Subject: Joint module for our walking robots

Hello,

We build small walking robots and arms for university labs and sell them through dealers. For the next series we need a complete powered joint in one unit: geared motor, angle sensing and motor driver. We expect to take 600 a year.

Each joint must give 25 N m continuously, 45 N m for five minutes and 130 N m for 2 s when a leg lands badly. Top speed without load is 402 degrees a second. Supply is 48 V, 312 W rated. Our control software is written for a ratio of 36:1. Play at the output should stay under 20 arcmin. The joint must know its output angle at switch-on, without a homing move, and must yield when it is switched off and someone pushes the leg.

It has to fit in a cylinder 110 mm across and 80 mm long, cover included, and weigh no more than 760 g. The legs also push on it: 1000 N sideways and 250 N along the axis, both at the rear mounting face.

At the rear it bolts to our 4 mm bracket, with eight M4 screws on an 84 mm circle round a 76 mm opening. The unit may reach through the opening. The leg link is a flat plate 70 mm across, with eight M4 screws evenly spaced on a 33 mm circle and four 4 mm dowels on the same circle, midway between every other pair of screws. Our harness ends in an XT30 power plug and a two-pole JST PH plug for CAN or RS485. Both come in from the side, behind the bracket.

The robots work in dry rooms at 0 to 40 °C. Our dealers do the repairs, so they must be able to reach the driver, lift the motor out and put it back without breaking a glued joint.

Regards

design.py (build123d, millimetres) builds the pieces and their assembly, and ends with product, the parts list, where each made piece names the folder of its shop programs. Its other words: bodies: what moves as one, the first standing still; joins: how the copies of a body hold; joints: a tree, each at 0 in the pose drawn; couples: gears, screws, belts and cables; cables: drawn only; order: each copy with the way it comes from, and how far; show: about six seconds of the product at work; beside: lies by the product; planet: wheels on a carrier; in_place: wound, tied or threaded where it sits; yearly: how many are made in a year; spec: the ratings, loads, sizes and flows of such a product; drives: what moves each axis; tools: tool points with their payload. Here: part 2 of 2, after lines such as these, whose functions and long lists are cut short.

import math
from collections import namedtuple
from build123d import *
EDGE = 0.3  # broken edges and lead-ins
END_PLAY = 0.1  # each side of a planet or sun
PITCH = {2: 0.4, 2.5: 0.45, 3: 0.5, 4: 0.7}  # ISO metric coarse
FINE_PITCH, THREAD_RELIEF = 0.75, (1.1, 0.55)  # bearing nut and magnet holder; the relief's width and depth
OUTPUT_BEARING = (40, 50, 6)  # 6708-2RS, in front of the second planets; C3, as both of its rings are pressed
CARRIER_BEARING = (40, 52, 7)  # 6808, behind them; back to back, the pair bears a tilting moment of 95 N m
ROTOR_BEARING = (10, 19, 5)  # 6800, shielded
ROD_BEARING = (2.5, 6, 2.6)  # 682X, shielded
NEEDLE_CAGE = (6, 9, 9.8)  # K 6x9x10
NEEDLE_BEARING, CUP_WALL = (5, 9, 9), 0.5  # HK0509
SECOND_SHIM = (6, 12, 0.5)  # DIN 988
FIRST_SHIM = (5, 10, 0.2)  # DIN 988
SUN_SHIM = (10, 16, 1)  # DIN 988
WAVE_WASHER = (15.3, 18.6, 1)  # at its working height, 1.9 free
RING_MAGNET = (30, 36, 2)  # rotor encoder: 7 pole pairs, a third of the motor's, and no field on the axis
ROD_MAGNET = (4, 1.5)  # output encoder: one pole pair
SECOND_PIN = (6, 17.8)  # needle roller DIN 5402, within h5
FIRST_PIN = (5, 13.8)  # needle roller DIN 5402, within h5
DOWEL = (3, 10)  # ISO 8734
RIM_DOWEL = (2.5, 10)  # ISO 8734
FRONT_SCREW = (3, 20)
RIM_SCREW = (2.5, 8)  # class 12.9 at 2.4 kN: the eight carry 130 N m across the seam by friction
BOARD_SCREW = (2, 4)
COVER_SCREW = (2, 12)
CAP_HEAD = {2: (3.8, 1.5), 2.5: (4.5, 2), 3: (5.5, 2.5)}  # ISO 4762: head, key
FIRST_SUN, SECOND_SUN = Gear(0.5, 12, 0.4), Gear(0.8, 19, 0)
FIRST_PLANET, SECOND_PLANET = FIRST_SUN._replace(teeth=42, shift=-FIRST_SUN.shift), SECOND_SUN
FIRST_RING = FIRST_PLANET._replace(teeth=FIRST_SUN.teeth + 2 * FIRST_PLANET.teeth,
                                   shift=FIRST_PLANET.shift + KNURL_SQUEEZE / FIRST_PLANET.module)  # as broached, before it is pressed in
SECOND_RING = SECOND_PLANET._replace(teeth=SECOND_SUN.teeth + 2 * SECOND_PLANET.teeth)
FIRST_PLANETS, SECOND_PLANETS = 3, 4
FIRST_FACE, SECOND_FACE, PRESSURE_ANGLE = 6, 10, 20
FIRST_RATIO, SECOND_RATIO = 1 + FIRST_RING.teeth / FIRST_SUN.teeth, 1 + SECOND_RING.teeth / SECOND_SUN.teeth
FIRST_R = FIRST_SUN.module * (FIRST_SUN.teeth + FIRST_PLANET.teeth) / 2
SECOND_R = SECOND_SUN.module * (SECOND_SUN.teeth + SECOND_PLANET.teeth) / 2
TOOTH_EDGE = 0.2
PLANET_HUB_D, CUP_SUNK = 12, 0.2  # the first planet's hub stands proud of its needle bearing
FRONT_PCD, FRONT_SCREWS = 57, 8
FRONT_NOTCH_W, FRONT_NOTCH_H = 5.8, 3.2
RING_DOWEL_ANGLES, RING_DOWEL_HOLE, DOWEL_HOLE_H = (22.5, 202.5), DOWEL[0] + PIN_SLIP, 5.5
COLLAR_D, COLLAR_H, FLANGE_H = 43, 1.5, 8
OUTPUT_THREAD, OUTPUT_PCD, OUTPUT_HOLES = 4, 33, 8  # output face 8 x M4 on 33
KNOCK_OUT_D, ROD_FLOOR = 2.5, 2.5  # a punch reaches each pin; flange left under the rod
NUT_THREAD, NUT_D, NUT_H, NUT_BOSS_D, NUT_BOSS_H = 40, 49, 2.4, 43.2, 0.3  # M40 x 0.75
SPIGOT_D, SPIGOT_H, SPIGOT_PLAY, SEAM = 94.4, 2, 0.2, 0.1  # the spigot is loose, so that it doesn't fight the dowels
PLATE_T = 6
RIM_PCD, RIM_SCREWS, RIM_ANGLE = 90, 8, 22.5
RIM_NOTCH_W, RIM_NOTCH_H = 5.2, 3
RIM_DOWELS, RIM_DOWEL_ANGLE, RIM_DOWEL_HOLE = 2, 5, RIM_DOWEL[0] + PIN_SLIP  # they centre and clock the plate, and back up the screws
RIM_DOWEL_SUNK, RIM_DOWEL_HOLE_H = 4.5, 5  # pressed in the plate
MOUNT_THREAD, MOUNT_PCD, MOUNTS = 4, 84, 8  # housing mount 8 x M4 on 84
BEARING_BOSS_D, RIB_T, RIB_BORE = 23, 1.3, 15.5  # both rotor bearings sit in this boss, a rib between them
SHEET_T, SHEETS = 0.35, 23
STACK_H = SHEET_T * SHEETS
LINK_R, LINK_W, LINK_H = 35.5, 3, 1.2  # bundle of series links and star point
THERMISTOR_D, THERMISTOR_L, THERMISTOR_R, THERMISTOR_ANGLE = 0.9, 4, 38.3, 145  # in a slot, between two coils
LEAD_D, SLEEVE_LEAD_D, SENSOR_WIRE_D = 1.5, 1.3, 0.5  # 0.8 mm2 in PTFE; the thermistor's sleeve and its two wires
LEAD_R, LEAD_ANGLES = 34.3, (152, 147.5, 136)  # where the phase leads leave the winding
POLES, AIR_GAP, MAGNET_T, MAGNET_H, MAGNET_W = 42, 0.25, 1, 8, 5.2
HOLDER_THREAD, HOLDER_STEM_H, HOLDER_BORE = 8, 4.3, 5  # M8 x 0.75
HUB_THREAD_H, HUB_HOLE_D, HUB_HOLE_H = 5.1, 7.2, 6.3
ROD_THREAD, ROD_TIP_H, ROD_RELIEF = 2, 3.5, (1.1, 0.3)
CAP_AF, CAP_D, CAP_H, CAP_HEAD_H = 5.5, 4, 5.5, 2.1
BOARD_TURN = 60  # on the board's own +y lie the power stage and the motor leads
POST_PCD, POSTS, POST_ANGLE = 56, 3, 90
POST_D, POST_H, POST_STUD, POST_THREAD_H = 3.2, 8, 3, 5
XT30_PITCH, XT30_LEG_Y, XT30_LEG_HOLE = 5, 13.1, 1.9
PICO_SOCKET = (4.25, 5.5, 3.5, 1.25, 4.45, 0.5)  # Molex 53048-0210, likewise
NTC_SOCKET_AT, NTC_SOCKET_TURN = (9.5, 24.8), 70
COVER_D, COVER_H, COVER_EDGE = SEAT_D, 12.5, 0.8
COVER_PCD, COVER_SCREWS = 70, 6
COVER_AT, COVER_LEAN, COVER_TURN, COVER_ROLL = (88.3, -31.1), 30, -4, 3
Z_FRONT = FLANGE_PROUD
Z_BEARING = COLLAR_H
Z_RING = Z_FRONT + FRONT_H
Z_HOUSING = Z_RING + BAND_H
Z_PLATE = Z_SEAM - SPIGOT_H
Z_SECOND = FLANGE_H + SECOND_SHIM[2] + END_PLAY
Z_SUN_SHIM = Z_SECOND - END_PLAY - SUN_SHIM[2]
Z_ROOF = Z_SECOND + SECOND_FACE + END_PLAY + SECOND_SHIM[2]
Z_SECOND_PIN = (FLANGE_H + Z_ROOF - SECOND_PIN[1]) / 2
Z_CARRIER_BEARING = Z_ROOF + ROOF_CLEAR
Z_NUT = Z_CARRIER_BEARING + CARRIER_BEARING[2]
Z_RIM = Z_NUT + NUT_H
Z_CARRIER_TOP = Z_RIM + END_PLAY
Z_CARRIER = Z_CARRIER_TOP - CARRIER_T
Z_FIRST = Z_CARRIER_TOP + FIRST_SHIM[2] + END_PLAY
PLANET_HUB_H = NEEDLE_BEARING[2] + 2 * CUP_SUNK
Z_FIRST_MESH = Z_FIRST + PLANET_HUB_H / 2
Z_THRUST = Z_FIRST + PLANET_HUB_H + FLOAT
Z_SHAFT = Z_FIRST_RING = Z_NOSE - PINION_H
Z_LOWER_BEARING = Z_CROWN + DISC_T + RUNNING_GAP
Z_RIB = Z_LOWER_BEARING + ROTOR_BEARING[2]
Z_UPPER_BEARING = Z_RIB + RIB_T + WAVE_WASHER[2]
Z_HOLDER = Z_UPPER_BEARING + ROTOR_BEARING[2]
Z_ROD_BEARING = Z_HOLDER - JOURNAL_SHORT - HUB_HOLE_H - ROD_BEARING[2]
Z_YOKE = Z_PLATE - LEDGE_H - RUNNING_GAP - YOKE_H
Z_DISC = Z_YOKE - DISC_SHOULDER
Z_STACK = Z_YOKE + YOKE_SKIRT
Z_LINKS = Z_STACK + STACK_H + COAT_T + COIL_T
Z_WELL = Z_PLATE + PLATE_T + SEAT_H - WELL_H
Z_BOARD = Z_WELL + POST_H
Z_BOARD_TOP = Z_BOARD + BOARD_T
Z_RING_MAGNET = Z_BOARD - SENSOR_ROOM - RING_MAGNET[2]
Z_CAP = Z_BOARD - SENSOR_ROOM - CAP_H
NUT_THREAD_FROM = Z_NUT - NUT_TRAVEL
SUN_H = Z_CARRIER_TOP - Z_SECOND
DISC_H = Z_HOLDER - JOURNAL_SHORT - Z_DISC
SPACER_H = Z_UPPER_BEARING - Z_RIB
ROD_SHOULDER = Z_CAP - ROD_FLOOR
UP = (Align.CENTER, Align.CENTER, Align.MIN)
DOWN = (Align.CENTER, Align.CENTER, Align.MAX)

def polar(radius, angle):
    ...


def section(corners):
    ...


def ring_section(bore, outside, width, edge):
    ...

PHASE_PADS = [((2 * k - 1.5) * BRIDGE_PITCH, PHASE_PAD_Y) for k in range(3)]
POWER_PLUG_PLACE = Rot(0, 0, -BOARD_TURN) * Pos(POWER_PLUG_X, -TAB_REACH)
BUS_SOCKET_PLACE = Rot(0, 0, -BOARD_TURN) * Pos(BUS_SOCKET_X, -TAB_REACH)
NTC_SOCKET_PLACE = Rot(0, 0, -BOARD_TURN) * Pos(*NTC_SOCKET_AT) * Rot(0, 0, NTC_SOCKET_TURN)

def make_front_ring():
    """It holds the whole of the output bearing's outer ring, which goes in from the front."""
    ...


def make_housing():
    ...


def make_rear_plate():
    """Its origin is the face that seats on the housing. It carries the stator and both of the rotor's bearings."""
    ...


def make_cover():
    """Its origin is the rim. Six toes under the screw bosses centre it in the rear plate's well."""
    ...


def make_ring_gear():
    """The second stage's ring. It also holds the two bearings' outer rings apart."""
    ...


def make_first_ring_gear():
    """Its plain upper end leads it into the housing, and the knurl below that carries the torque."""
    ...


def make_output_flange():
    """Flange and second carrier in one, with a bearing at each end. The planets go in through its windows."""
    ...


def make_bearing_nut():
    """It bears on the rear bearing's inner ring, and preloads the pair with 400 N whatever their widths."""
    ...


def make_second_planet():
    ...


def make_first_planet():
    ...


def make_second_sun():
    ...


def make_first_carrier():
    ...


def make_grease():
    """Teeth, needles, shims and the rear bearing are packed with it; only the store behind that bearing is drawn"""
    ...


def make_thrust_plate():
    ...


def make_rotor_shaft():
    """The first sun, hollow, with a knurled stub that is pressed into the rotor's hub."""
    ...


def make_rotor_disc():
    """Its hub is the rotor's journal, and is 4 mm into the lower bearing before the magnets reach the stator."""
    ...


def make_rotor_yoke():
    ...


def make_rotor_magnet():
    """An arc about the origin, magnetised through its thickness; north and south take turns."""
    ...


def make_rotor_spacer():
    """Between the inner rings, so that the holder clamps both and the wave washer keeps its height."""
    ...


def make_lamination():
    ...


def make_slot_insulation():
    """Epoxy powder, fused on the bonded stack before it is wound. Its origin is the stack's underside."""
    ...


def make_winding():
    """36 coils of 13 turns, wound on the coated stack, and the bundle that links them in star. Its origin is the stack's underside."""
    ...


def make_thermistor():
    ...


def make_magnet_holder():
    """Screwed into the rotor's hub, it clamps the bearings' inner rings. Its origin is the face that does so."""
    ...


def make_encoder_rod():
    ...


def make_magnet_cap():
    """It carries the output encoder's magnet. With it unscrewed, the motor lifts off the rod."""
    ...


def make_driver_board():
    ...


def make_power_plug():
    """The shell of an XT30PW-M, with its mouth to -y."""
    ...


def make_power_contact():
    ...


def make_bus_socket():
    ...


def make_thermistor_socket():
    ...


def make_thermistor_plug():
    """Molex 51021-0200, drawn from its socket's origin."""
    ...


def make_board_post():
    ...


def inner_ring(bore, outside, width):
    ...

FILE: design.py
def outer_ring(bore, outside, width):
    """With its balls and seals as one band, set back from both faces."""
    land, seal, edge = outside / 2 - 0.14 * (outside - bore), bore / 2 + 0.16 * (outside - bore) + 0.02, 0.025 * (outside - bore)
    with BuildPart() as ring:
        revolve(section([(land, 0), (outside / 2, 0, edge), (outside / 2, width, edge), (land, width), (land, width - EDGE), (seal, width - EDGE), (seal, EDGE), (land, EDGE)]), Axis.Z)
    return ring.part


def needles(bore, outside, width):
    """Ten needles in their cage, drawn 0.02 under size so that they touch neither raceway"""
    middle, needle = (bore + outside) / 4, (outside - bore) / 2
    with BuildPart() as cage:
        Cylinder(middle + needle / 4, width, align=UP)
        Cylinder(middle - needle / 4, width, align=UP, mode=Mode.SUBTRACT)
        with Locations((0, 0, width / 2)), PolarLocations(middle, 10):
            Cylinder(needle / 2 - 0.01, 0.8 * width)
    return cage.part


def make_needle_bearing():
    """A drawn cup with its needles, as one."""
    bore, outside, width = NEEDLE_BEARING
    with BuildPart() as bearing:
        revolve(ring_section(bore + 1.2 * CUP_WALL, outside, width, TOOTH_EDGE), Axis.Z)
        with Locations((0, 0, CUP_WALL)):
            Cylinder(outside / 2 - CUP_WALL, width - 2 * CUP_WALL, align=UP, mode=Mode.SUBTRACT)
            add(needles(bore, outside - 2 * CUP_WALL, width - 2 * CUP_WALL))
    return bearing.part


def plain_ring(bore, outside, width, edge=0.0):
    with BuildPart() as ring:
        Cylinder(outside / 2, width, align=UP)
        Hole(bore / 2)
        if edge:
            chamfer(ring.edges().filter_by(GeomType.CIRCLE), edge)
    return ring.part


def shim(bore, outside, width):
    return plain_ring(bore + 0.06, outside, width)


def make_wave_washer():
    bore, outside, high = WAVE_WASHER
    sheet = 0.25
    rim = lambda d: Edge.make_spline([(*polar(d / 2, a), (high - sheet) / 2 * (1 + math.cos(math.radians(3 * a)))) for a in range(0, 360, 10)], periodic=True)
    with BuildPart() as washer:
        extrude(Face.make_surface_from_curves(rim(bore), rim(outside)), sheet, dir=(0, 0, 1))
    return washer.part


def dowel_pin(d, length):
    with BuildPart() as pin:
        Cylinder(d / 2, length, align=UP)
        chamfer(pin.edges().filter_by(GeomType.CIRCLE), 0.06 * d)
    return pin.part


def key_socket(across_flats, top, depth):
    with BuildPart(mode=Mode.PRIVATE) as tool:
        with BuildSketch(Plane.XY.offset(top)):
            RegularPolygon(across_flats / 2, 6, major_radius=False)
        extrude(amount=-depth)
    return tool.part


def cap_screw(d, length):
    head, key = CAP_HEAD[d]
    with BuildPart() as screw:
        revolve(section([(0, -length), (d / 2, -length, 0.12 * d), (d / 2, 0), (head / 2, 0), (head / 2, d, 0.1 * d), (0, d)]), Axis.Z)
        add(key_socket(key, d, 0.55 * d), mode=Mode.SUBTRACT)
    return screw.part


def pan_screw(d, length):
    with BuildPart() as screw:
        revolve(section([(0, -length), (d / 2, -length, 0.12 * d), (d / 2, 0), (d, 0), (d, 0.8 * d), (0, 0.8 * d)]), Axis.Z)
        fillet(screw.edges().filter_by(GeomType.CIRCLE).sort_by(Axis.Z)[-1], 0.45 * d)
        with Locations((0, 0, 0.8 * d)), PolarLocations(0, 2, angular_range=180):
            Box(d, d / 4, d / 2, align=DOWN, mode=Mode.SUBTRACT)
    return screw.part


# ---------------------------------------------------------------- places
def at(z):
    return Pos(0, 0, z)


def round_the_axis(radius, count, z, start=0):
    return [Rot(0, 0, start + k * 360 / count) * Pos(radius, 0, z) for k in range(count)]


def planet_places(sun, planet, radius, count, z):
    """Each planet rolled round the sun to its place, so that its teeth mesh."""
    angles = [k * 360 / count for k in range(count)]
    return [Pos(*polar(radius, angle), z) * Rot(0, 0, angle * (1 + sun.teeth / planet.teeth) + 180 + 180 / planet.teeth) for angle in angles]


def first_places(z):
    return planet_places(FIRST_SUN, FIRST_PLANET, FIRST_R, FIRST_PLANETS, z)


def second_places(z):
    return planet_places(SECOND_SUN, SECOND_PLANET, SECOND_R, SECOND_PLANETS, z)


COVER_PLACE = Pos(*COVER_AT) * Rot(0, 0, COVER_TURN) * Rot(90 - COVER_LEAN, 0, 0) * Pos(0, COVER_D / 2, -COVER_H) * Rot(0, 0, COVER_ROLL)

if __name__ == "__main__":
    second_planet, first_planet, needle_cage, needle_bearing = make_second_planet(), make_first_planet(), needles(*NEEDLE_CAGE), make_needle_bearing()
    second_pin, first_pin, dowel, rim_dowel = dowel_pin(*SECOND_PIN), dowel_pin(*FIRST_PIN), dowel_pin(*DOWEL), dowel_pin(*RIM_DOWEL)
    second_shim, first_shim = shim(*SECOND_SHIM), shim(*FIRST_SHIM)
    rotor_inner, rotor_outer = inner_ring(*ROTOR_BEARING), outer_ring(*ROTOR_BEARING)
    lamination, rotor_magnet, board_post, power_contact = make_lamination(), make_rotor_magnet(), make_board_post(), make_power_contact()
    front_screw, rim_screw, cover_screw, board_screw = cap_screw(*FRONT_SCREW), cap_screw(*RIM_SCREW), cap_screw(*COVER_SCREW), pan_screw(*BOARD_SCREW)
    on_board = at(Z_BOARD_TOP) * Rot(0, 0, BOARD_TURN)
    cover = make_cover()
    cover_place = at(-(COVER_PLACE * cover).bounding_box().min.Z) * COVER_PLACE

    assembly = Compound(children=[
        at(0) * make_output_flange(),  # Output flange-1
        *[Pos(*polar(FRONT_PCD / 2, angle), Z_HOUSING - DOWEL[1] / 2) * dowel for angle in RING_DOWEL_ANGLES],  # Dowel
        *[place * second_pin for place in second_places(Z_SECOND_PIN)],  # Second pin
        *[place * second_shim for z in (FLANGE_H, Z_ROOF - SECOND_SHIM[2]) for place in second_places(z)],  # Second shim
        *[place * needle_cage for place in second_places(Z_SECOND + (SECOND_FACE - NEEDLE_CAGE[2]) / 2)],  # Needle cage
        *[place * second_planet for place in second_places(Z_SECOND)],  # Second planet
        at(Z_BEARING) * inner_ring(*OUTPUT_BEARING),  # Output bearing inner ring-1
        at(Z_BEARING) * outer_ring(*OUTPUT_BEARING),  # Output bearing outer ring-1
        at(Z_CARRIER_BEARING) * inner_ring(*CARRIER_BEARING),  # Carrier bearing inner ring-1
        at(Z_CARRIER_BEARING) * outer_ring(*CARRIER_BEARING),  # Carrier bearing outer ring-1
        at(Z_NUT) * make_bearing_nut(),  # Bearing nut-1
        at(Z_NUT) * make_grease(),  # Grease-1
        at(Z_FRONT) * make_front_ring(),  # Front ring-1
        at(Z_RING) * make_ring_gear(),  # Ring gear-1
        *[place * Rot(180, 0, 0) * front_screw for place in round_the_axis(FRONT_PCD / 2, FRONT_SCREWS, Z_FRONT + FRONT_NOTCH_H)],  # Front screw
        at(Z_SUN_SHIM) * shim(*SUN_SHIM),  # Sun shim-1
        at(Z_SECOND) * make_second_sun(),  # Second sun-1
        at(Z_CARRIER) * make_first_carrier(),  # First carrier-1
        *[place * first_pin for place in first_places(Z_FIRST + PLANET_HUB_H - END_PLAY - FIRST_PIN[1])],  # First pin
        *[place * first_shim for place in first_places(Z_CARRIER_TOP)],  # First shim
        *[place * needle_bearing for place in first_places(Z_FIRST + CUP_SUNK)],  # Needle bearing
        *[place * first_planet for place in first_places(Z_FIRST)],  # First planet
        at(Z_FIRST_RING) * make_first_ring_gear(),  # First ring gear-1
        at(Z_THRUST) * make_thrust_plate(),  # Thrust plate-1
        at(Z_HOUSING) * make_housing(),  # Housing-1
        *[place * rim_dowel for place in round_the_axis(RIM_PCD / 2, RIM_DOWELS, Z_PLATE + RIM_DOWEL_SUNK - RIM_DOWEL[1], RIM_DOWEL_ANGLE)],  # Rim dowel
        at(Z_SHAFT) * make_rotor_shaft(),  # Rotor shaft-1
        *[at(z) * rotor_inner for z in (Z_LOWER_BEARING, Z_UPPER_BEARING)],  # Rotor bearing inner ring
        *[at(z) * rotor_outer for z in (Z_LOWER_BEARING, Z_UPPER_BEARING)],  # Rotor bearing outer ring
        at(Z_RIB) * make_rotor_spacer(),  # Rotor spacer-1
        at(Z_RIB + RIB_T) * make_wave_washer(),  # Wave washer-1
        at(Z_DISC) * make_rotor_disc(),  # Rotor disc-1
        at(Z_YOKE) * make_rotor_yoke(),  # Rotor yoke-1
        *[place * rotor_magnet for place in round_the_axis(0, POLES, Z_STACK)],  # Rotor magnet
        *[at(Z_STACK + k * SHEET_T) * lamination for k in range(SHEETS)],  # Lamination
        at(Z_STACK) * make_slot_insulation(),  # Slot insulation-1
        at(Z_STACK) * make_winding(),  # Stator winding-1
        Pos(*polar(THERMISTOR_R, THERMISTOR_ANGLE), Z_STACK + STACK_H) * make_thermistor(),  # Thermistor-1
        at(Z_PLATE) * make_rear_plate(),  # Rear plate-1
        *[place * rim_screw for place in round_the_axis(RIM_PCD / 2, RIM_SCREWS, Z_PLATE + PLATE_T - RIM_NOTCH_H, RIM_ANGLE)],  # Rim screw
        at(ROD_FLOOR) * make_encoder_rod(),  # Encoder rod-1
        at(Z_HOLDER) * make_magnet_holder(),  # Magnet holder-1
        at(Z_ROD_BEARING) * inner_ring(*ROD_BEARING),  # Rod bearing inner ring-1
        at(Z_ROD_BEARING) * outer_ring(*ROD_BEARING),  # Rod bearing outer ring-1
        at(Z_RING_MAGNET) * plain_ring(*RING_MAGNET, SEAM),  # Rotor encoder magnet-1
        at(Z_CAP) * make_magnet_cap(),  # Magnet cap-1
        at(Z_CAP + CAP_H - ROD_MAGNET[1]) * dowel_pin(*ROD_MAGNET),  # Output encoder magnet-1
        *[place * board_post for place in round_the_axis(POST_PCD / 2, POSTS, Z_WELL, POST_ANGLE)],  # Board post
        at(Z_BOARD) * Rot(0, 0, BOARD_TURN) * make_driver_board(),  # Driver board-1
        *[place * board_screw for place in round_the_axis(POST_PCD / 2, POSTS, Z_BOARD_TOP, POST_ANGLE)],  # Board screw
        on_board * POWER_PLUG_PLACE * make_power_plug(),  # Power plug-1
        *[on_board * POWER_PLUG_PLACE * Pos(side * XT30_PITCH / 2, 0) * power_contact for side in (-1, 1)],  # Power contact
        on_board * BUS_SOCKET_PLACE * make_bus_socket(),  # Bus socket-1
        on_board * NTC_SOCKET_PLACE * make_thermistor_socket(),  # Thermistor socket-1
        on_board * NTC_SOCKET_PLACE * make_thermistor_plug(),  # Thermistor plug-1
        cover_place * cover,  # Cover-1
        *[Pos(COVER_AT[0] + (k - 2.5) * 6, COVER_AT[1] + COVER_D / 2, COVER_SCREW[0]) * Rot(180, 0, 0) * cover_screw for k in range(COVER_SCREWS)],  # Cover screw
    ])


# ---------------------------------------------------------------- product
def copies(name, count, first=1):
    return [f"{name}-{k}" for k in range(first, first + count)]


def made(folder, material, finish, **more):
    return {"folder": folder, "material": material, "finish": finish, **more}


def bought(name, material, finish, grams, **more):
    return {"bought": name, "material": material, "finish": finish, "grams": grams, **more}


def hinge(name, on, moves, xy=(0, 0), z=0):
    return {"name": name, "type": "hinge", "on": on, "moves": moves, "at": [*xy, z], "axis": [0, 0, 1]}


def put(names, travel, way=(0, 0, 1)):
    return {"put": [names] if isinstance(names, str) else names, "from": [round(v, 4) for v in way], "travel": travel}


def rings(bearing, copy=1):
    return [f"{bearing} inner ring-{copy}", f"{bearing} outer ring-{copy}"]


def thread(male, d, pitch, start, end):
    return {"male": male, "d": d, "pitch": pitch, "from": [0, 0, start], "to": [0, 0, end]}


def cable(d, finish, *way):
    """Points of the way as (x, y, z, direction)."""
    return {"d": d, "finish": finish, "through": [["housing", [round(v, 2) for v in point[:3]], [round(v, 2) for v in point[3]]] for point in way]}


def from_winding(angle, z):
    return *polar(LEAD_R, angle), z, (*polar(-0.2, angle), 1)


def board_point(place):
    return tuple((at(Z_BOARD_TOP) * Rot(0, 0, BOARD_TURN) * place).position)


def phase_lead(k, colour, landing, *way):
    return cable(LEAD_D, f"{colour} plastic", from_winding(LEAD_ANGLES[k], Z_LINKS + LINK_H / 2), *way, (*board_point(Pos(*PHASE_PADS[k])), landing))


def sensor_wire(side, colour):
    pin = board_point(NTC_SOCKET_PLACE * Pos(side * PICO_SOCKET[3] / 2, -0.8, PICO_SOCKET[2] / 2))
    return cable(SENSOR_WIRE_D, f"{colour} plastic", SLEEVE_END, (17.6 + side / 3, 18.6, 64.5, (-0.8, -0.2, 0.55)), (*pin, (*polar(1, NTC_SOCKET_TURN + 90), 0)))


BLACK = "black anodised"
SLEEVE_END = (18, 21.8, 62.8, (0.65, -0.75, 0))
BELOW = (0, 0, -1)
EACH_FIRST = {k + 1: k * 360 / FIRST_PLANETS for k in range(FIRST_PLANETS)}
EACH_SECOND = {k + 1: k * 360 / SECOND_PLANETS for k in range(SECOND_PLANETS)}
STACK = copies("Lamination", SHEETS)
MAGNETS = copies("Rotor magnet", POLES)

product = {
    "name": "Geared robot joint module, 96 mm, 36:1",
    "yearly": 600,
    "pieces": {
        "Housing": made("housing", "aluminium 6061-T6", BLACK),
        "Rear plate": made("rear_plate", "aluminium 6061-T6", BLACK),
        "Front ring": made("front_ring", "aluminium 6061-T6", BLACK),
        "Cover": made("cover", "aluminium 6061-T6", BLACK),
        "Ring gear": made("ring_gear", "alloy steel 42CrMo4", "ground steel"),
        "First ring gear": made("first_ring_gear", "alloy steel 42CrMo4", "steel"),
        "Output flange": made("output_flange", "aluminium 7075-T6", "aluminium", threads=[thread(True, NUT_THREAD, FINE_PITCH, Z_RIM, NUT_THREAD_FROM)]),
        "Bearing nut": made("bearing_nut", "aluminium 7075-T6", BLACK, threads=[thread(False, NUT_THREAD, FINE_PITCH, 0, NUT_H)]),
        "Second planet": made("second_planet", "case-hardening steel 16MnCr5", "steel"),
        "First planet": made("first_planet", "case-hardening steel 16MnCr5", "steel"),
        "Second sun": made("second_sun", "case-hardening steel 16MnCr5", "steel"),
        "First carrier": made("first_carrier", "alloy steel 42CrMo4", "steel"),
        "Thrust plate": made("thrust_plate", "spring steel", "steel"),
        "Rotor shaft": made("rotor_shaft", "case-hardening steel 16MnCr5", "steel"),
        "Rotor disc": made("rotor_disc", "aluminium 7075-T6", BLACK, threads=[thread(False, HOLDER_THREAD, FINE_PITCH, DISC_H, DISC_H - HUB_THREAD_H)]),
        "Rotor spacer": made("rotor_spacer", "stainless steel 303", "stainless steel"),
        "Rotor yoke": made("rotor_yoke", "mild steel S235", "zinc steel"),
        "Lamination": made("lamination", "electrical steel M270-35A", "dark grey steel"),
        "Magnet holder": made("magnet_holder", "aluminium 6061-T6", "aluminium", threads=[thread(True, HOLDER_THREAD, FINE_PITCH, -HOLDER_STEM_H, -THREAD_RELIEF[0])]),
        "Encoder rod": made("encoder_rod", "stainless steel 303", "stainless steel",
                            threads=[thread(True, ROD_THREAD, PITCH[ROD_THREAD], ROD_SHOULDER + ROD_TIP_H, ROD_SHOULDER + ROD_RELIEF[0])]),
        "Magnet cap": made("magnet_cap", "brass C360", "brass", threads=[thread(False, ROD_THREAD, PITCH[ROD_THREAD], 0, CAP_H - ROD_MAGNET[1])]),
        "Driver board": made("driver_board", "FR4", "black plastic"),
        # Only powder and wire are bought: the stack is coated, wound and varnished. Single turns are left undrawn
        "Slot insulation": bought("insulating epoxy resin, as coating powder, class F, 0.15 thick", "resin", "green plastic", 1.7),
        "Stator winding": bought("enamelled copper wire 0.67 mm, class H, 36 coils of 13 turns in star, 48 V 6.5 A motor winding", "copper", "copper", 42),
        "Rotor magnet": bought("arc magnet N45SH, 8 x 5.2 x 1", "neodymium magnet", "nickel", 0.31),
        "Thermistor": bought("NTC thermistor 10 k, with sleeved leads", "epoxy", "black plastic", 0.02),
        "Rotor encoder magnet": bought("encoder ring magnet 36 x 30 x 2, 14 poles on its face, bonded neodymium", "bonded neodymium magnet", "black paint", 3.7),
        "Output encoder magnet": bought("disc magnet 4 x 1.5, magnetised across, neodymium", "neodymium magnet", "nickel", 0.14),
        "Grease": bought("synthetic EP gear grease, lithium soap, NLGI 1, -40 to 140 C", "grease", "#c8a24a plastic", 5),
        "Output bearing inner ring": bought("ball bearing 6708-2RS C3, 40 x 50 x 6, 2.5 kN", "bearing steel", "ground steel", 8),
        "Output bearing outer ring": bought("ball bearing 6708-2RS C3, 40 x 50 x 6, 2.5 kN", "bearing steel", "ground steel", 15),
        "Carrier bearing inner ring": bought("ball bearing 6808, 40 x 52 x 7, 4.9 kN", "bearing steel", "ground steel", 13.3),
        "Carrier bearing outer ring": bought("ball bearing 6808, 40 x 52 x 7, 4.9 kN", "bearing steel", "ground steel", 18.6),
        "Rotor bearing inner ring": {"bought": "BEARING 6800"},
        "Rotor bearing outer ring": {"bought": "BEARING 6800"},
        "Rod bearing inner ring": bought("ball bearing 682X-ZZ, 2.5 x 6 x 2.6", "bearing steel", "ground steel", 0.1),
        "Rod bearing outer ring": bought("ball bearing 682X-ZZ, 2.5 x 6 x 2.6", "bearing steel", "ground steel", 0.25),
        "Needle cage": bought("needle roller and cage bearing K 6 x 9 x 10", "bearing steel", "bright steel", 1.1),
        "Needle bearing": bought("drawn cup needle bearing HK0509, 5 x 9 x 9", "bearing steel", "bright steel", 2),
        "Wave washer": bought("wave spring washer for bearing 626, 18.6 x 15.3 x 0.25, 25 N", "spring steel", "bright steel", 0.172, flexible=True),
        "Second pin": bought("needle roller 6 x 17.8, DIN 5402, 0 to -0.005, hardened and ground", "hardened steel, 60 HRC", "ground steel", 3.9),
        "First pin": bought("needle roller 5 x 13.8, DIN 5402, 0 to -0.005, hardened and ground", "hardened steel, 60 HRC", "ground steel", 2.1),
        "Dowel": bought("hardened dowel pin 3 m6 x 10, steel, ISO 8734", "hardened steel, 60 HRC", "ground steel", 0.55),
        "Rim dowel": bought("hardened dowel pin 2.5 m6 x 10, steel, ISO 8734", "hardened steel, 60 HRC", "ground steel", 0.38),
        "Second shim": bought("shim ring 6 x 12 x 0.5, steel, DIN 988", "steel strip, cold rolled", "steel", 0.33),
        "First shim": bought("shim ring 5 x 10 x 0.2, steel, DIN 988", "steel strip, cold rolled", "steel", 0.09),
        "Sun shim": bought("shim ring 10 x 16 x 1, steel, DIN 988", "steel strip, cold rolled", "steel", 0.96),
        "Front screw": {"bought": "ISO4762 M3x20", "finish": "blackened steel"},
        "Rim screw": {"bought": "ISO4762 M2.5x8", "finish": "blackened steel"},
        "Cover screw": {"bought": "ISO4762 M2x12", "finish": "blackened steel"},
        "Board screw": {"bought": "ISO7045 M2x4", "finish": "nickel"},
        "Board post": bought("round male-female standoff M2 x 8 + 3, brass", "brass", "brass", 0.5,
                             threads=[thread(True, 2, PITCH[2], 0, -POST_STUD), thread(False, 2, PITCH[2], POST_H, POST_H - POST_THREAD_H)]),
        "Power plug": bought("power connector AMASS XT30PW-M, 15 A, 30 A peak", "PA6", "black plastic", 0.4),
        "Power contact": bought("power connector AMASS XT30PW-M, 15 A, 30 A peak", "brass", "gold", 0.4),
        "Bus socket": bought("connector JST S2B-PH-K, 2 poles, 2 A", "PA6", "white plastic", 0.2),
        "Thermistor socket": bought("connector Molex PicoBlade 53048-0210, 2 poles, 1 A", "PA6", "white plastic", 0.1),
        "Thermistor plug": bought("plug Molex PicoBlade 51021-0200, 2 poles, 1 A", "PA6", "white plastic", 0.05),
    },
    "bodies": {
        "flange": ["Output flange-1", "Bearing nut-1", "Encoder rod-1", "Magnet cap-1", "Output encoder magnet-1", "Output bearing inner ring-1", "Carrier bearing inner ring-1",
                   "Rod bearing inner ring-1", "Sun shim-1", *copies("Second pin", SECOND_PLANETS), *copies("Second shim", 2 * SECOND_PLANETS)],
        "housing": ["Housing-1", "Front ring-1", "Ring gear-1", "First ring gear-1", "Rear plate-1", "Thrust plate-1", "Output bearing outer ring-1", "Carrier bearing outer ring-1",
                    "Grease-1", "Wave washer-1", "Slot insulation-1", "Stator winding-1", "Thermistor-1",
                    "Driver board-1", "Power plug-1", "Bus socket-1", "Thermistor socket-1", "Thermistor plug-1", *copies("Power contact", 2), *STACK,
                    *copies("Rotor bearing outer ring", 2), *copies("Dowel", 2), *copies("Front screw", FRONT_SCREWS), *copies("Rim screw", RIM_SCREWS),
                    *copies("Rim dowel", RIM_DOWELS), *copies("Board post", POSTS), *copies("Board screw", POSTS)],
        **{f"second planet {k}": [f"Second planet-{k}", f"Needle cage-{k}"] for k in EACH_SECOND},
        "first carrier": ["First carrier-1", "Second sun-1", *copies("First pin", FIRST_PLANETS), *copies("First shim", FIRST_PLANETS)],
        **{f"first planet {k}": [f"First planet-{k}", f"Needle bearing-{k}"] for k in EACH_FIRST},
        "rotor": ["Rotor shaft-1", "Rotor disc-1", "Rotor yoke-1", "Rotor spacer-1", "Magnet holder-1", "Rotor encoder magnet-1", "Rod bearing outer ring-1",
                  *copies("Rotor bearing inner ring", 2), *MAGNETS],
    },
    # Every screw, the bearing nut, the magnet holder and the magnet cap go in with medium thread locker. Yoke, magnets and stack are bonded for good.
    # The bearing nut holds the output's four rings against their shoulders; the upper rotor bearing's outer ring slides on the wave washer.
    "joins": [
        ["Encoder rod-1", "Output flange-1", "press"], ["Output encoder magnet-1", "Magnet cap-1", "glue"],
        *[[f"Second pin-{k}", "Output flange-1", "press"] for k in EACH_SECOND],
        *[[dowel, "Housing-1", "press"] for dowel in copies("Dowel", 2)],
        *[[dowel, "Rear plate-1", "press"] for dowel in copies("Rim dowel", RIM_DOWELS)],
        ["Bearing nut-1", "Output flange-1", "glue"],  # it is set to a preload, not drawn tight, so it is the thread locker that holds it
        ["Output bearing inner ring-1", "Output flange-1", "press"], ["Output bearing outer ring-1", "Front ring-1", "press"],
        ["Carrier bearing outer ring-1", "Housing-1", "press"], ["First ring gear-1", "Housing-1", "press"],
        ["Second sun-1", "First carrier-1", "press"],
        *[[f"First pin-{k}", "First carrier-1", "press"] for k in EACH_FIRST],
        *[[f"Needle bearing-{k}", f"First planet-{k}", "press"] for k in EACH_FIRST],
        ["Rotor bearing outer ring-1", "Rear plate-1", "press"],
        ["Rotor shaft-1", "Rotor disc-1", "press"], ["Rod bearing outer ring-1", "Rotor disc-1", "glue"],
        ["Rotor yoke-1", "Rotor disc-1", "glue"], ["Rotor encoder magnet-1", "Magnet holder-1", "glue"],
        *[[magnet, "Rotor yoke-1", "glue"] for magnet in MAGNETS],
        *[[upper, lower, "glue"] for lower, upper in zip(STACK, STACK[1:])],
        *[[sheet, "Rear plate-1", "glue"] for sheet in STACK],
        ["Slot insulation-1", STACK[0], "glue"], ["Stator winding-1", "Slot insulation-1", "glue"], ["Thermistor-1", "Stator winding-1", "glue"],  # fused, tied and varnished
        *[[part, "Driver board-1", "solder"] for part in ("Power plug-1", "Bus socket-1", "Thermistor socket-1", *copies("Power contact", 2))],
        ["Thermistor plug-1", "Thermistor socket-1", "press"],  # a friction lock that a finger undoes
    ],
    "joints": [
        hinge("output", "flange", "housing", z=(Z_BEARING + Z_NUT) / 2),
        *[hinge(f"second planet {k}", "flange", f"second planet {k}", polar(SECOND_R, angle), Z_SECOND + SECOND_FACE / 2) for k, angle in EACH_SECOND.items()],
        hinge("first carrier", "flange", "first carrier", z=Z_SECOND + SUN_H / 2),  # it floats, centred by the planets' teeth
        *[hinge(f"first planet {k}", "first carrier", f"first planet {k}", polar(FIRST_R, angle), Z_FIRST_MESH) for k, angle in EACH_FIRST.items()],
        hinge("rotor", "housing", "rotor", z=Z_RIB + SPACER_H / 2),
    ],
    "couples": [
        *[{"follows": f"second planet {k}", "drive": "output", "ratio": SECOND_RING.teeth / SECOND_PLANET.teeth, "between": [f"Second planet-{k}", "Ring gear-1"]} for k in EACH_SECOND],
        {"follows": "first carrier", "drive": "second planet 1", "ratio": -SECOND_PLANET.teeth / SECOND_SUN.teeth, "between": ["Second sun-1", "Second planet-1"]},
        *[{"follows": f"first planet {k}", "drive": "output", "ratio": SECOND_RATIO * FIRST_RING.teeth / FIRST_PLANET.teeth, "between": [f"First planet-{k}", "First ring gear-1"],
           "planet": True} for k in EACH_FIRST],
        {"follows": "rotor", "drive": "first planet 1", "ratio": -FIRST_RATIO * FIRST_PLANET.teeth / FIRST_RING.teeth, "between": ["Rotor shaft-1", "First planet-1"], "planet": True},
    ],
    # On 48 V it runs at 410 degrees a second unloaded and up to 355 at 45 N m; the rated 312 W are 45 N m at 306. Without a brake, an unpowered load sinks.
    "drives": [{"joint": "output", "by": ["Stator winding-1", "Rotor yoke-1"], "rated": 45, "peak": 130, "speed": 402, "brake": False}],
    "tools": [{"on": "Rear plate-1", "at": [0, 0, Z_PLATE + PLATE_T], "payload_kg": 25}],

    # Rails: 48 V from the host through the power plug, 6.5 A rated and 18 A at most; 10 V, 0.5 A from a 100 V step-down converter, for the gates;
    # 3.3 V, 0.6 A from a second one, for controller, encoders, current amplifier and transceivers.
    # Motor: three half bridges of 100 V transistors over 1 milliohm shunts, 40 A peak, by the white, black and red leads.
    # Braking: when the rail passes 55 V, the controller's comparator shorts the phases through the low transistors, so that the energy heats the winding.
    # The surge diode, which starts at 56.7 V, then takes only spikes, and clamps them at 82 V.
    # Encoders: both chips sit under the board, on the controller's SPI, with no cable. Thermistor: an analogue input, by the red sleeve and its plug.
    # Commands: CAN or RS485 at the bus socket. There is no brake, fan or stop button; the host cuts the supply. No cable crosses the joint.
    "cables": [
        phase_lead(0, "white", (-0.1, 0.6, -0.8), (-28.8, 14.6, 53.7, (0.2, -0.65, 0.75)), (-28.8, 6.2, 54.2, (-0.3, -0.85, -0.3)), (-31.6, -4.8, 61.5, (0.2, 0.05, 1)),
                   (-27.3, -0.8, 65, (0.65, 0.75, -0.1))),
        phase_lead(1, "black", (0.7, -0.3, -0.7), (-27.8, 17.4, 53, (0.1, -0.2, 1)), (-27.4, 16.1, 59.8, (0.3, 0.2, 0.9)), (-22.8, 16.2, 63.4, (1, -0.2, 0))),
        phase_lead(2, "red", (0.6, 0.4, -0.7), (-23.8, 22.9, 53, (0.15, -0.1, 1)), (-21.5, 21.8, 59.8, (0.4, -0.15, 0.9)), (-16.3, 23.2, 63.9, (0.9, 0.5, 0))),
        cable(SLEEVE_LEAD_D, "red plastic", (*polar(THERMISTOR_R, THERMISTOR_ANGLE), Z_STACK + STACK_H, (0, 0, 1)), (-29, 21.2, 48.8, (0.6, -0.3, 0.7)), (-26.4, 19.9, 54, (0.1, -0.1, 1)),
              (-25.2, 19.6, 60, (0.25, 0.1, 1)), (-20, 23.4, 63.7, (0.8, 0.6, 0)), (-10, 29.3, 63, (0.85, 0.55, 0)), (-1, 32.2, 60.7, (1, 0, 0.05)),
              (12, 27.9, 62.9, (0.75, -0.65, 0)), SLEEVE_END),
        sensor_wire(-1, "yellow"), sensor_wire(1, "green"),
    ],
    "beside": ["Cover-1", *copies("Cover screw", COVER_SCREWS)],
    "order": [
        {"put": ["Output flange-1"]},
        put(["Encoder rod-1", "Sun shim-1"], 60),
        put(rings("Output bearing"), 65),
        *[step for k, angle in EACH_SECOND.items() for step in (
            {"group": f"second planet {k}", "steps": [{"put": [f"Second planet-{k}"]}, put(f"Needle cage-{k}", 15)]},
            put([f"Second shim-{k}", f"Second shim-{k + SECOND_PLANETS}"], 20, (*polar(1, angle), 0)),
            put(f"@second planet {k}", 20, (*polar(1, angle), 0)),
            put(f"Second pin-{k}", 30))],
        put("Front ring-1", 60),
        put("Ring gear-1", 60),
        put(rings("Carrier bearing"), 45),
        put("Bearing nut-1", 35),
        put("Grease-1", 35),  # and a share of it into every mesh and needle bearing as it goes in
        {"group": "first stage", "steps": [
            {"put": ["First carrier-1"]},
            put("Second sun-1", 10, BELOW),
            put(copies("First pin", FIRST_PLANETS), 15),
            put(copies("First shim", FIRST_PLANETS), 15)]},
        put("@first stage", 55),
        *[step for k in EACH_FIRST for step in (
            {"group": f"first planet {k}", "steps": [{"put": [f"First planet-{k}"]}, put(f"Needle bearing-{k}", 12)]},
            put(f"@first planet {k}", 15))],
        # The housing goes on warm, so that it slips over the bearing and can be turned until the first planets mesh.
        {"group": "gear room", "steps": [{"put": ["Housing-1"]}, put("Thrust plate-1", 30, BELOW), put("First ring gear-1", 30, BELOW), put(copies("Dowel", 2), 10, BELOW)]},
        put("@gear room", 50),
        put(copies("Front screw", FRONT_SCREWS), 25, BELOW),
        {"group": "rotor", "steps": [
            {"put": ["Rotor disc-1"]},
            put("Rotor shaft-1", 20, BELOW),
            put(rings("Rod bearing"), 15),
            put("Rotor yoke-1", 25),
            put(MAGNETS, 15)]},
        {"group": "stator", "steps": [
            {"put": STACK[:1]},
            *[put(sheet, 12) for sheet in STACK[1:]],
            {"put": ["Slot insulation-1"], "in_place": "poured"},
            {"put": ["Stator winding-1"], "in_place": "wound"},
            put("Thermistor-1", 10)]},
        # The motor is closed on the bench: the magnets draw the rotor along its journal onto its shoulder, and spacer and washer drop into the open bore.
        {"group": "motor", "steps": [
            {"put": ["Rear plate-1"]},
            put(copies("Rim dowel", RIM_DOWELS), 10, BELOW),
            put(rings("Rotor bearing"), 15, BELOW),
            put("@stator", 20, BELOW),
            put("@rotor", 25, BELOW),
            put(["Rotor spacer-1", "Wave washer-1"], 15),
            put(rings("Rotor bearing", 2), 12),
            put("Magnet holder-1", 12),
            put("Rotor encoder magnet-1", 10)]},
        put("@motor", 35),
        put(copies("Rim screw", RIM_SCREWS), 14),
        {"group": "cap", "steps": [{"put": ["Magnet cap-1"]}, put("Output encoder magnet-1", 5)]},
        put("@cap", 10),
        put(copies("Board post", POSTS), 12),
        {"group": "driver", "steps": [
            {"put": ["Driver board-1"]},
            put(["Power plug-1", *copies("Power contact", 2)], 10),
            put(["Bus socket-1", "Thermistor socket-1"], 10)]},
        put("@driver", 15),
        put(copies("Board screw", POSTS), 10),
        put("Thermistor plug-1", 6, (*polar(1, NTC_SOCKET_TURN - 90), 0)),
        put(["Cover-1", *copies("Cover screw", COVER_SCREWS)], 80, (1, 0, 0)),
    ],
    "show": [{"move": {"output": 90}, "seconds": 1.5}, {"move": {"output": -90}, "seconds": 2}, {"move": {"output": 360}, "seconds": 3}],
    "spec": {"grams": 760, "volts": 48, "watts": 312,
             "mates": [["Rear plate-1", f"PCD {MOUNT_PCD}"], ["Output flange-1", f"PCD {OUTPUT_PCD}"]],
             "loads": [{"joint": "output", "newton_metres": 130},
                       {"on": "Rear plate-1", "newtons": 250, "way": [0, 0, -1], "at": [MOUNT_PCD / 2, 0, Z_PLATE + PLATE_T]},
                       {"on": "Rear plate-1", "newtons": 1000, "way": [-1, 0, 0], "at": [MOUNT_PCD / 2, 0, Z_PLATE + PLATE_T]}]},
}
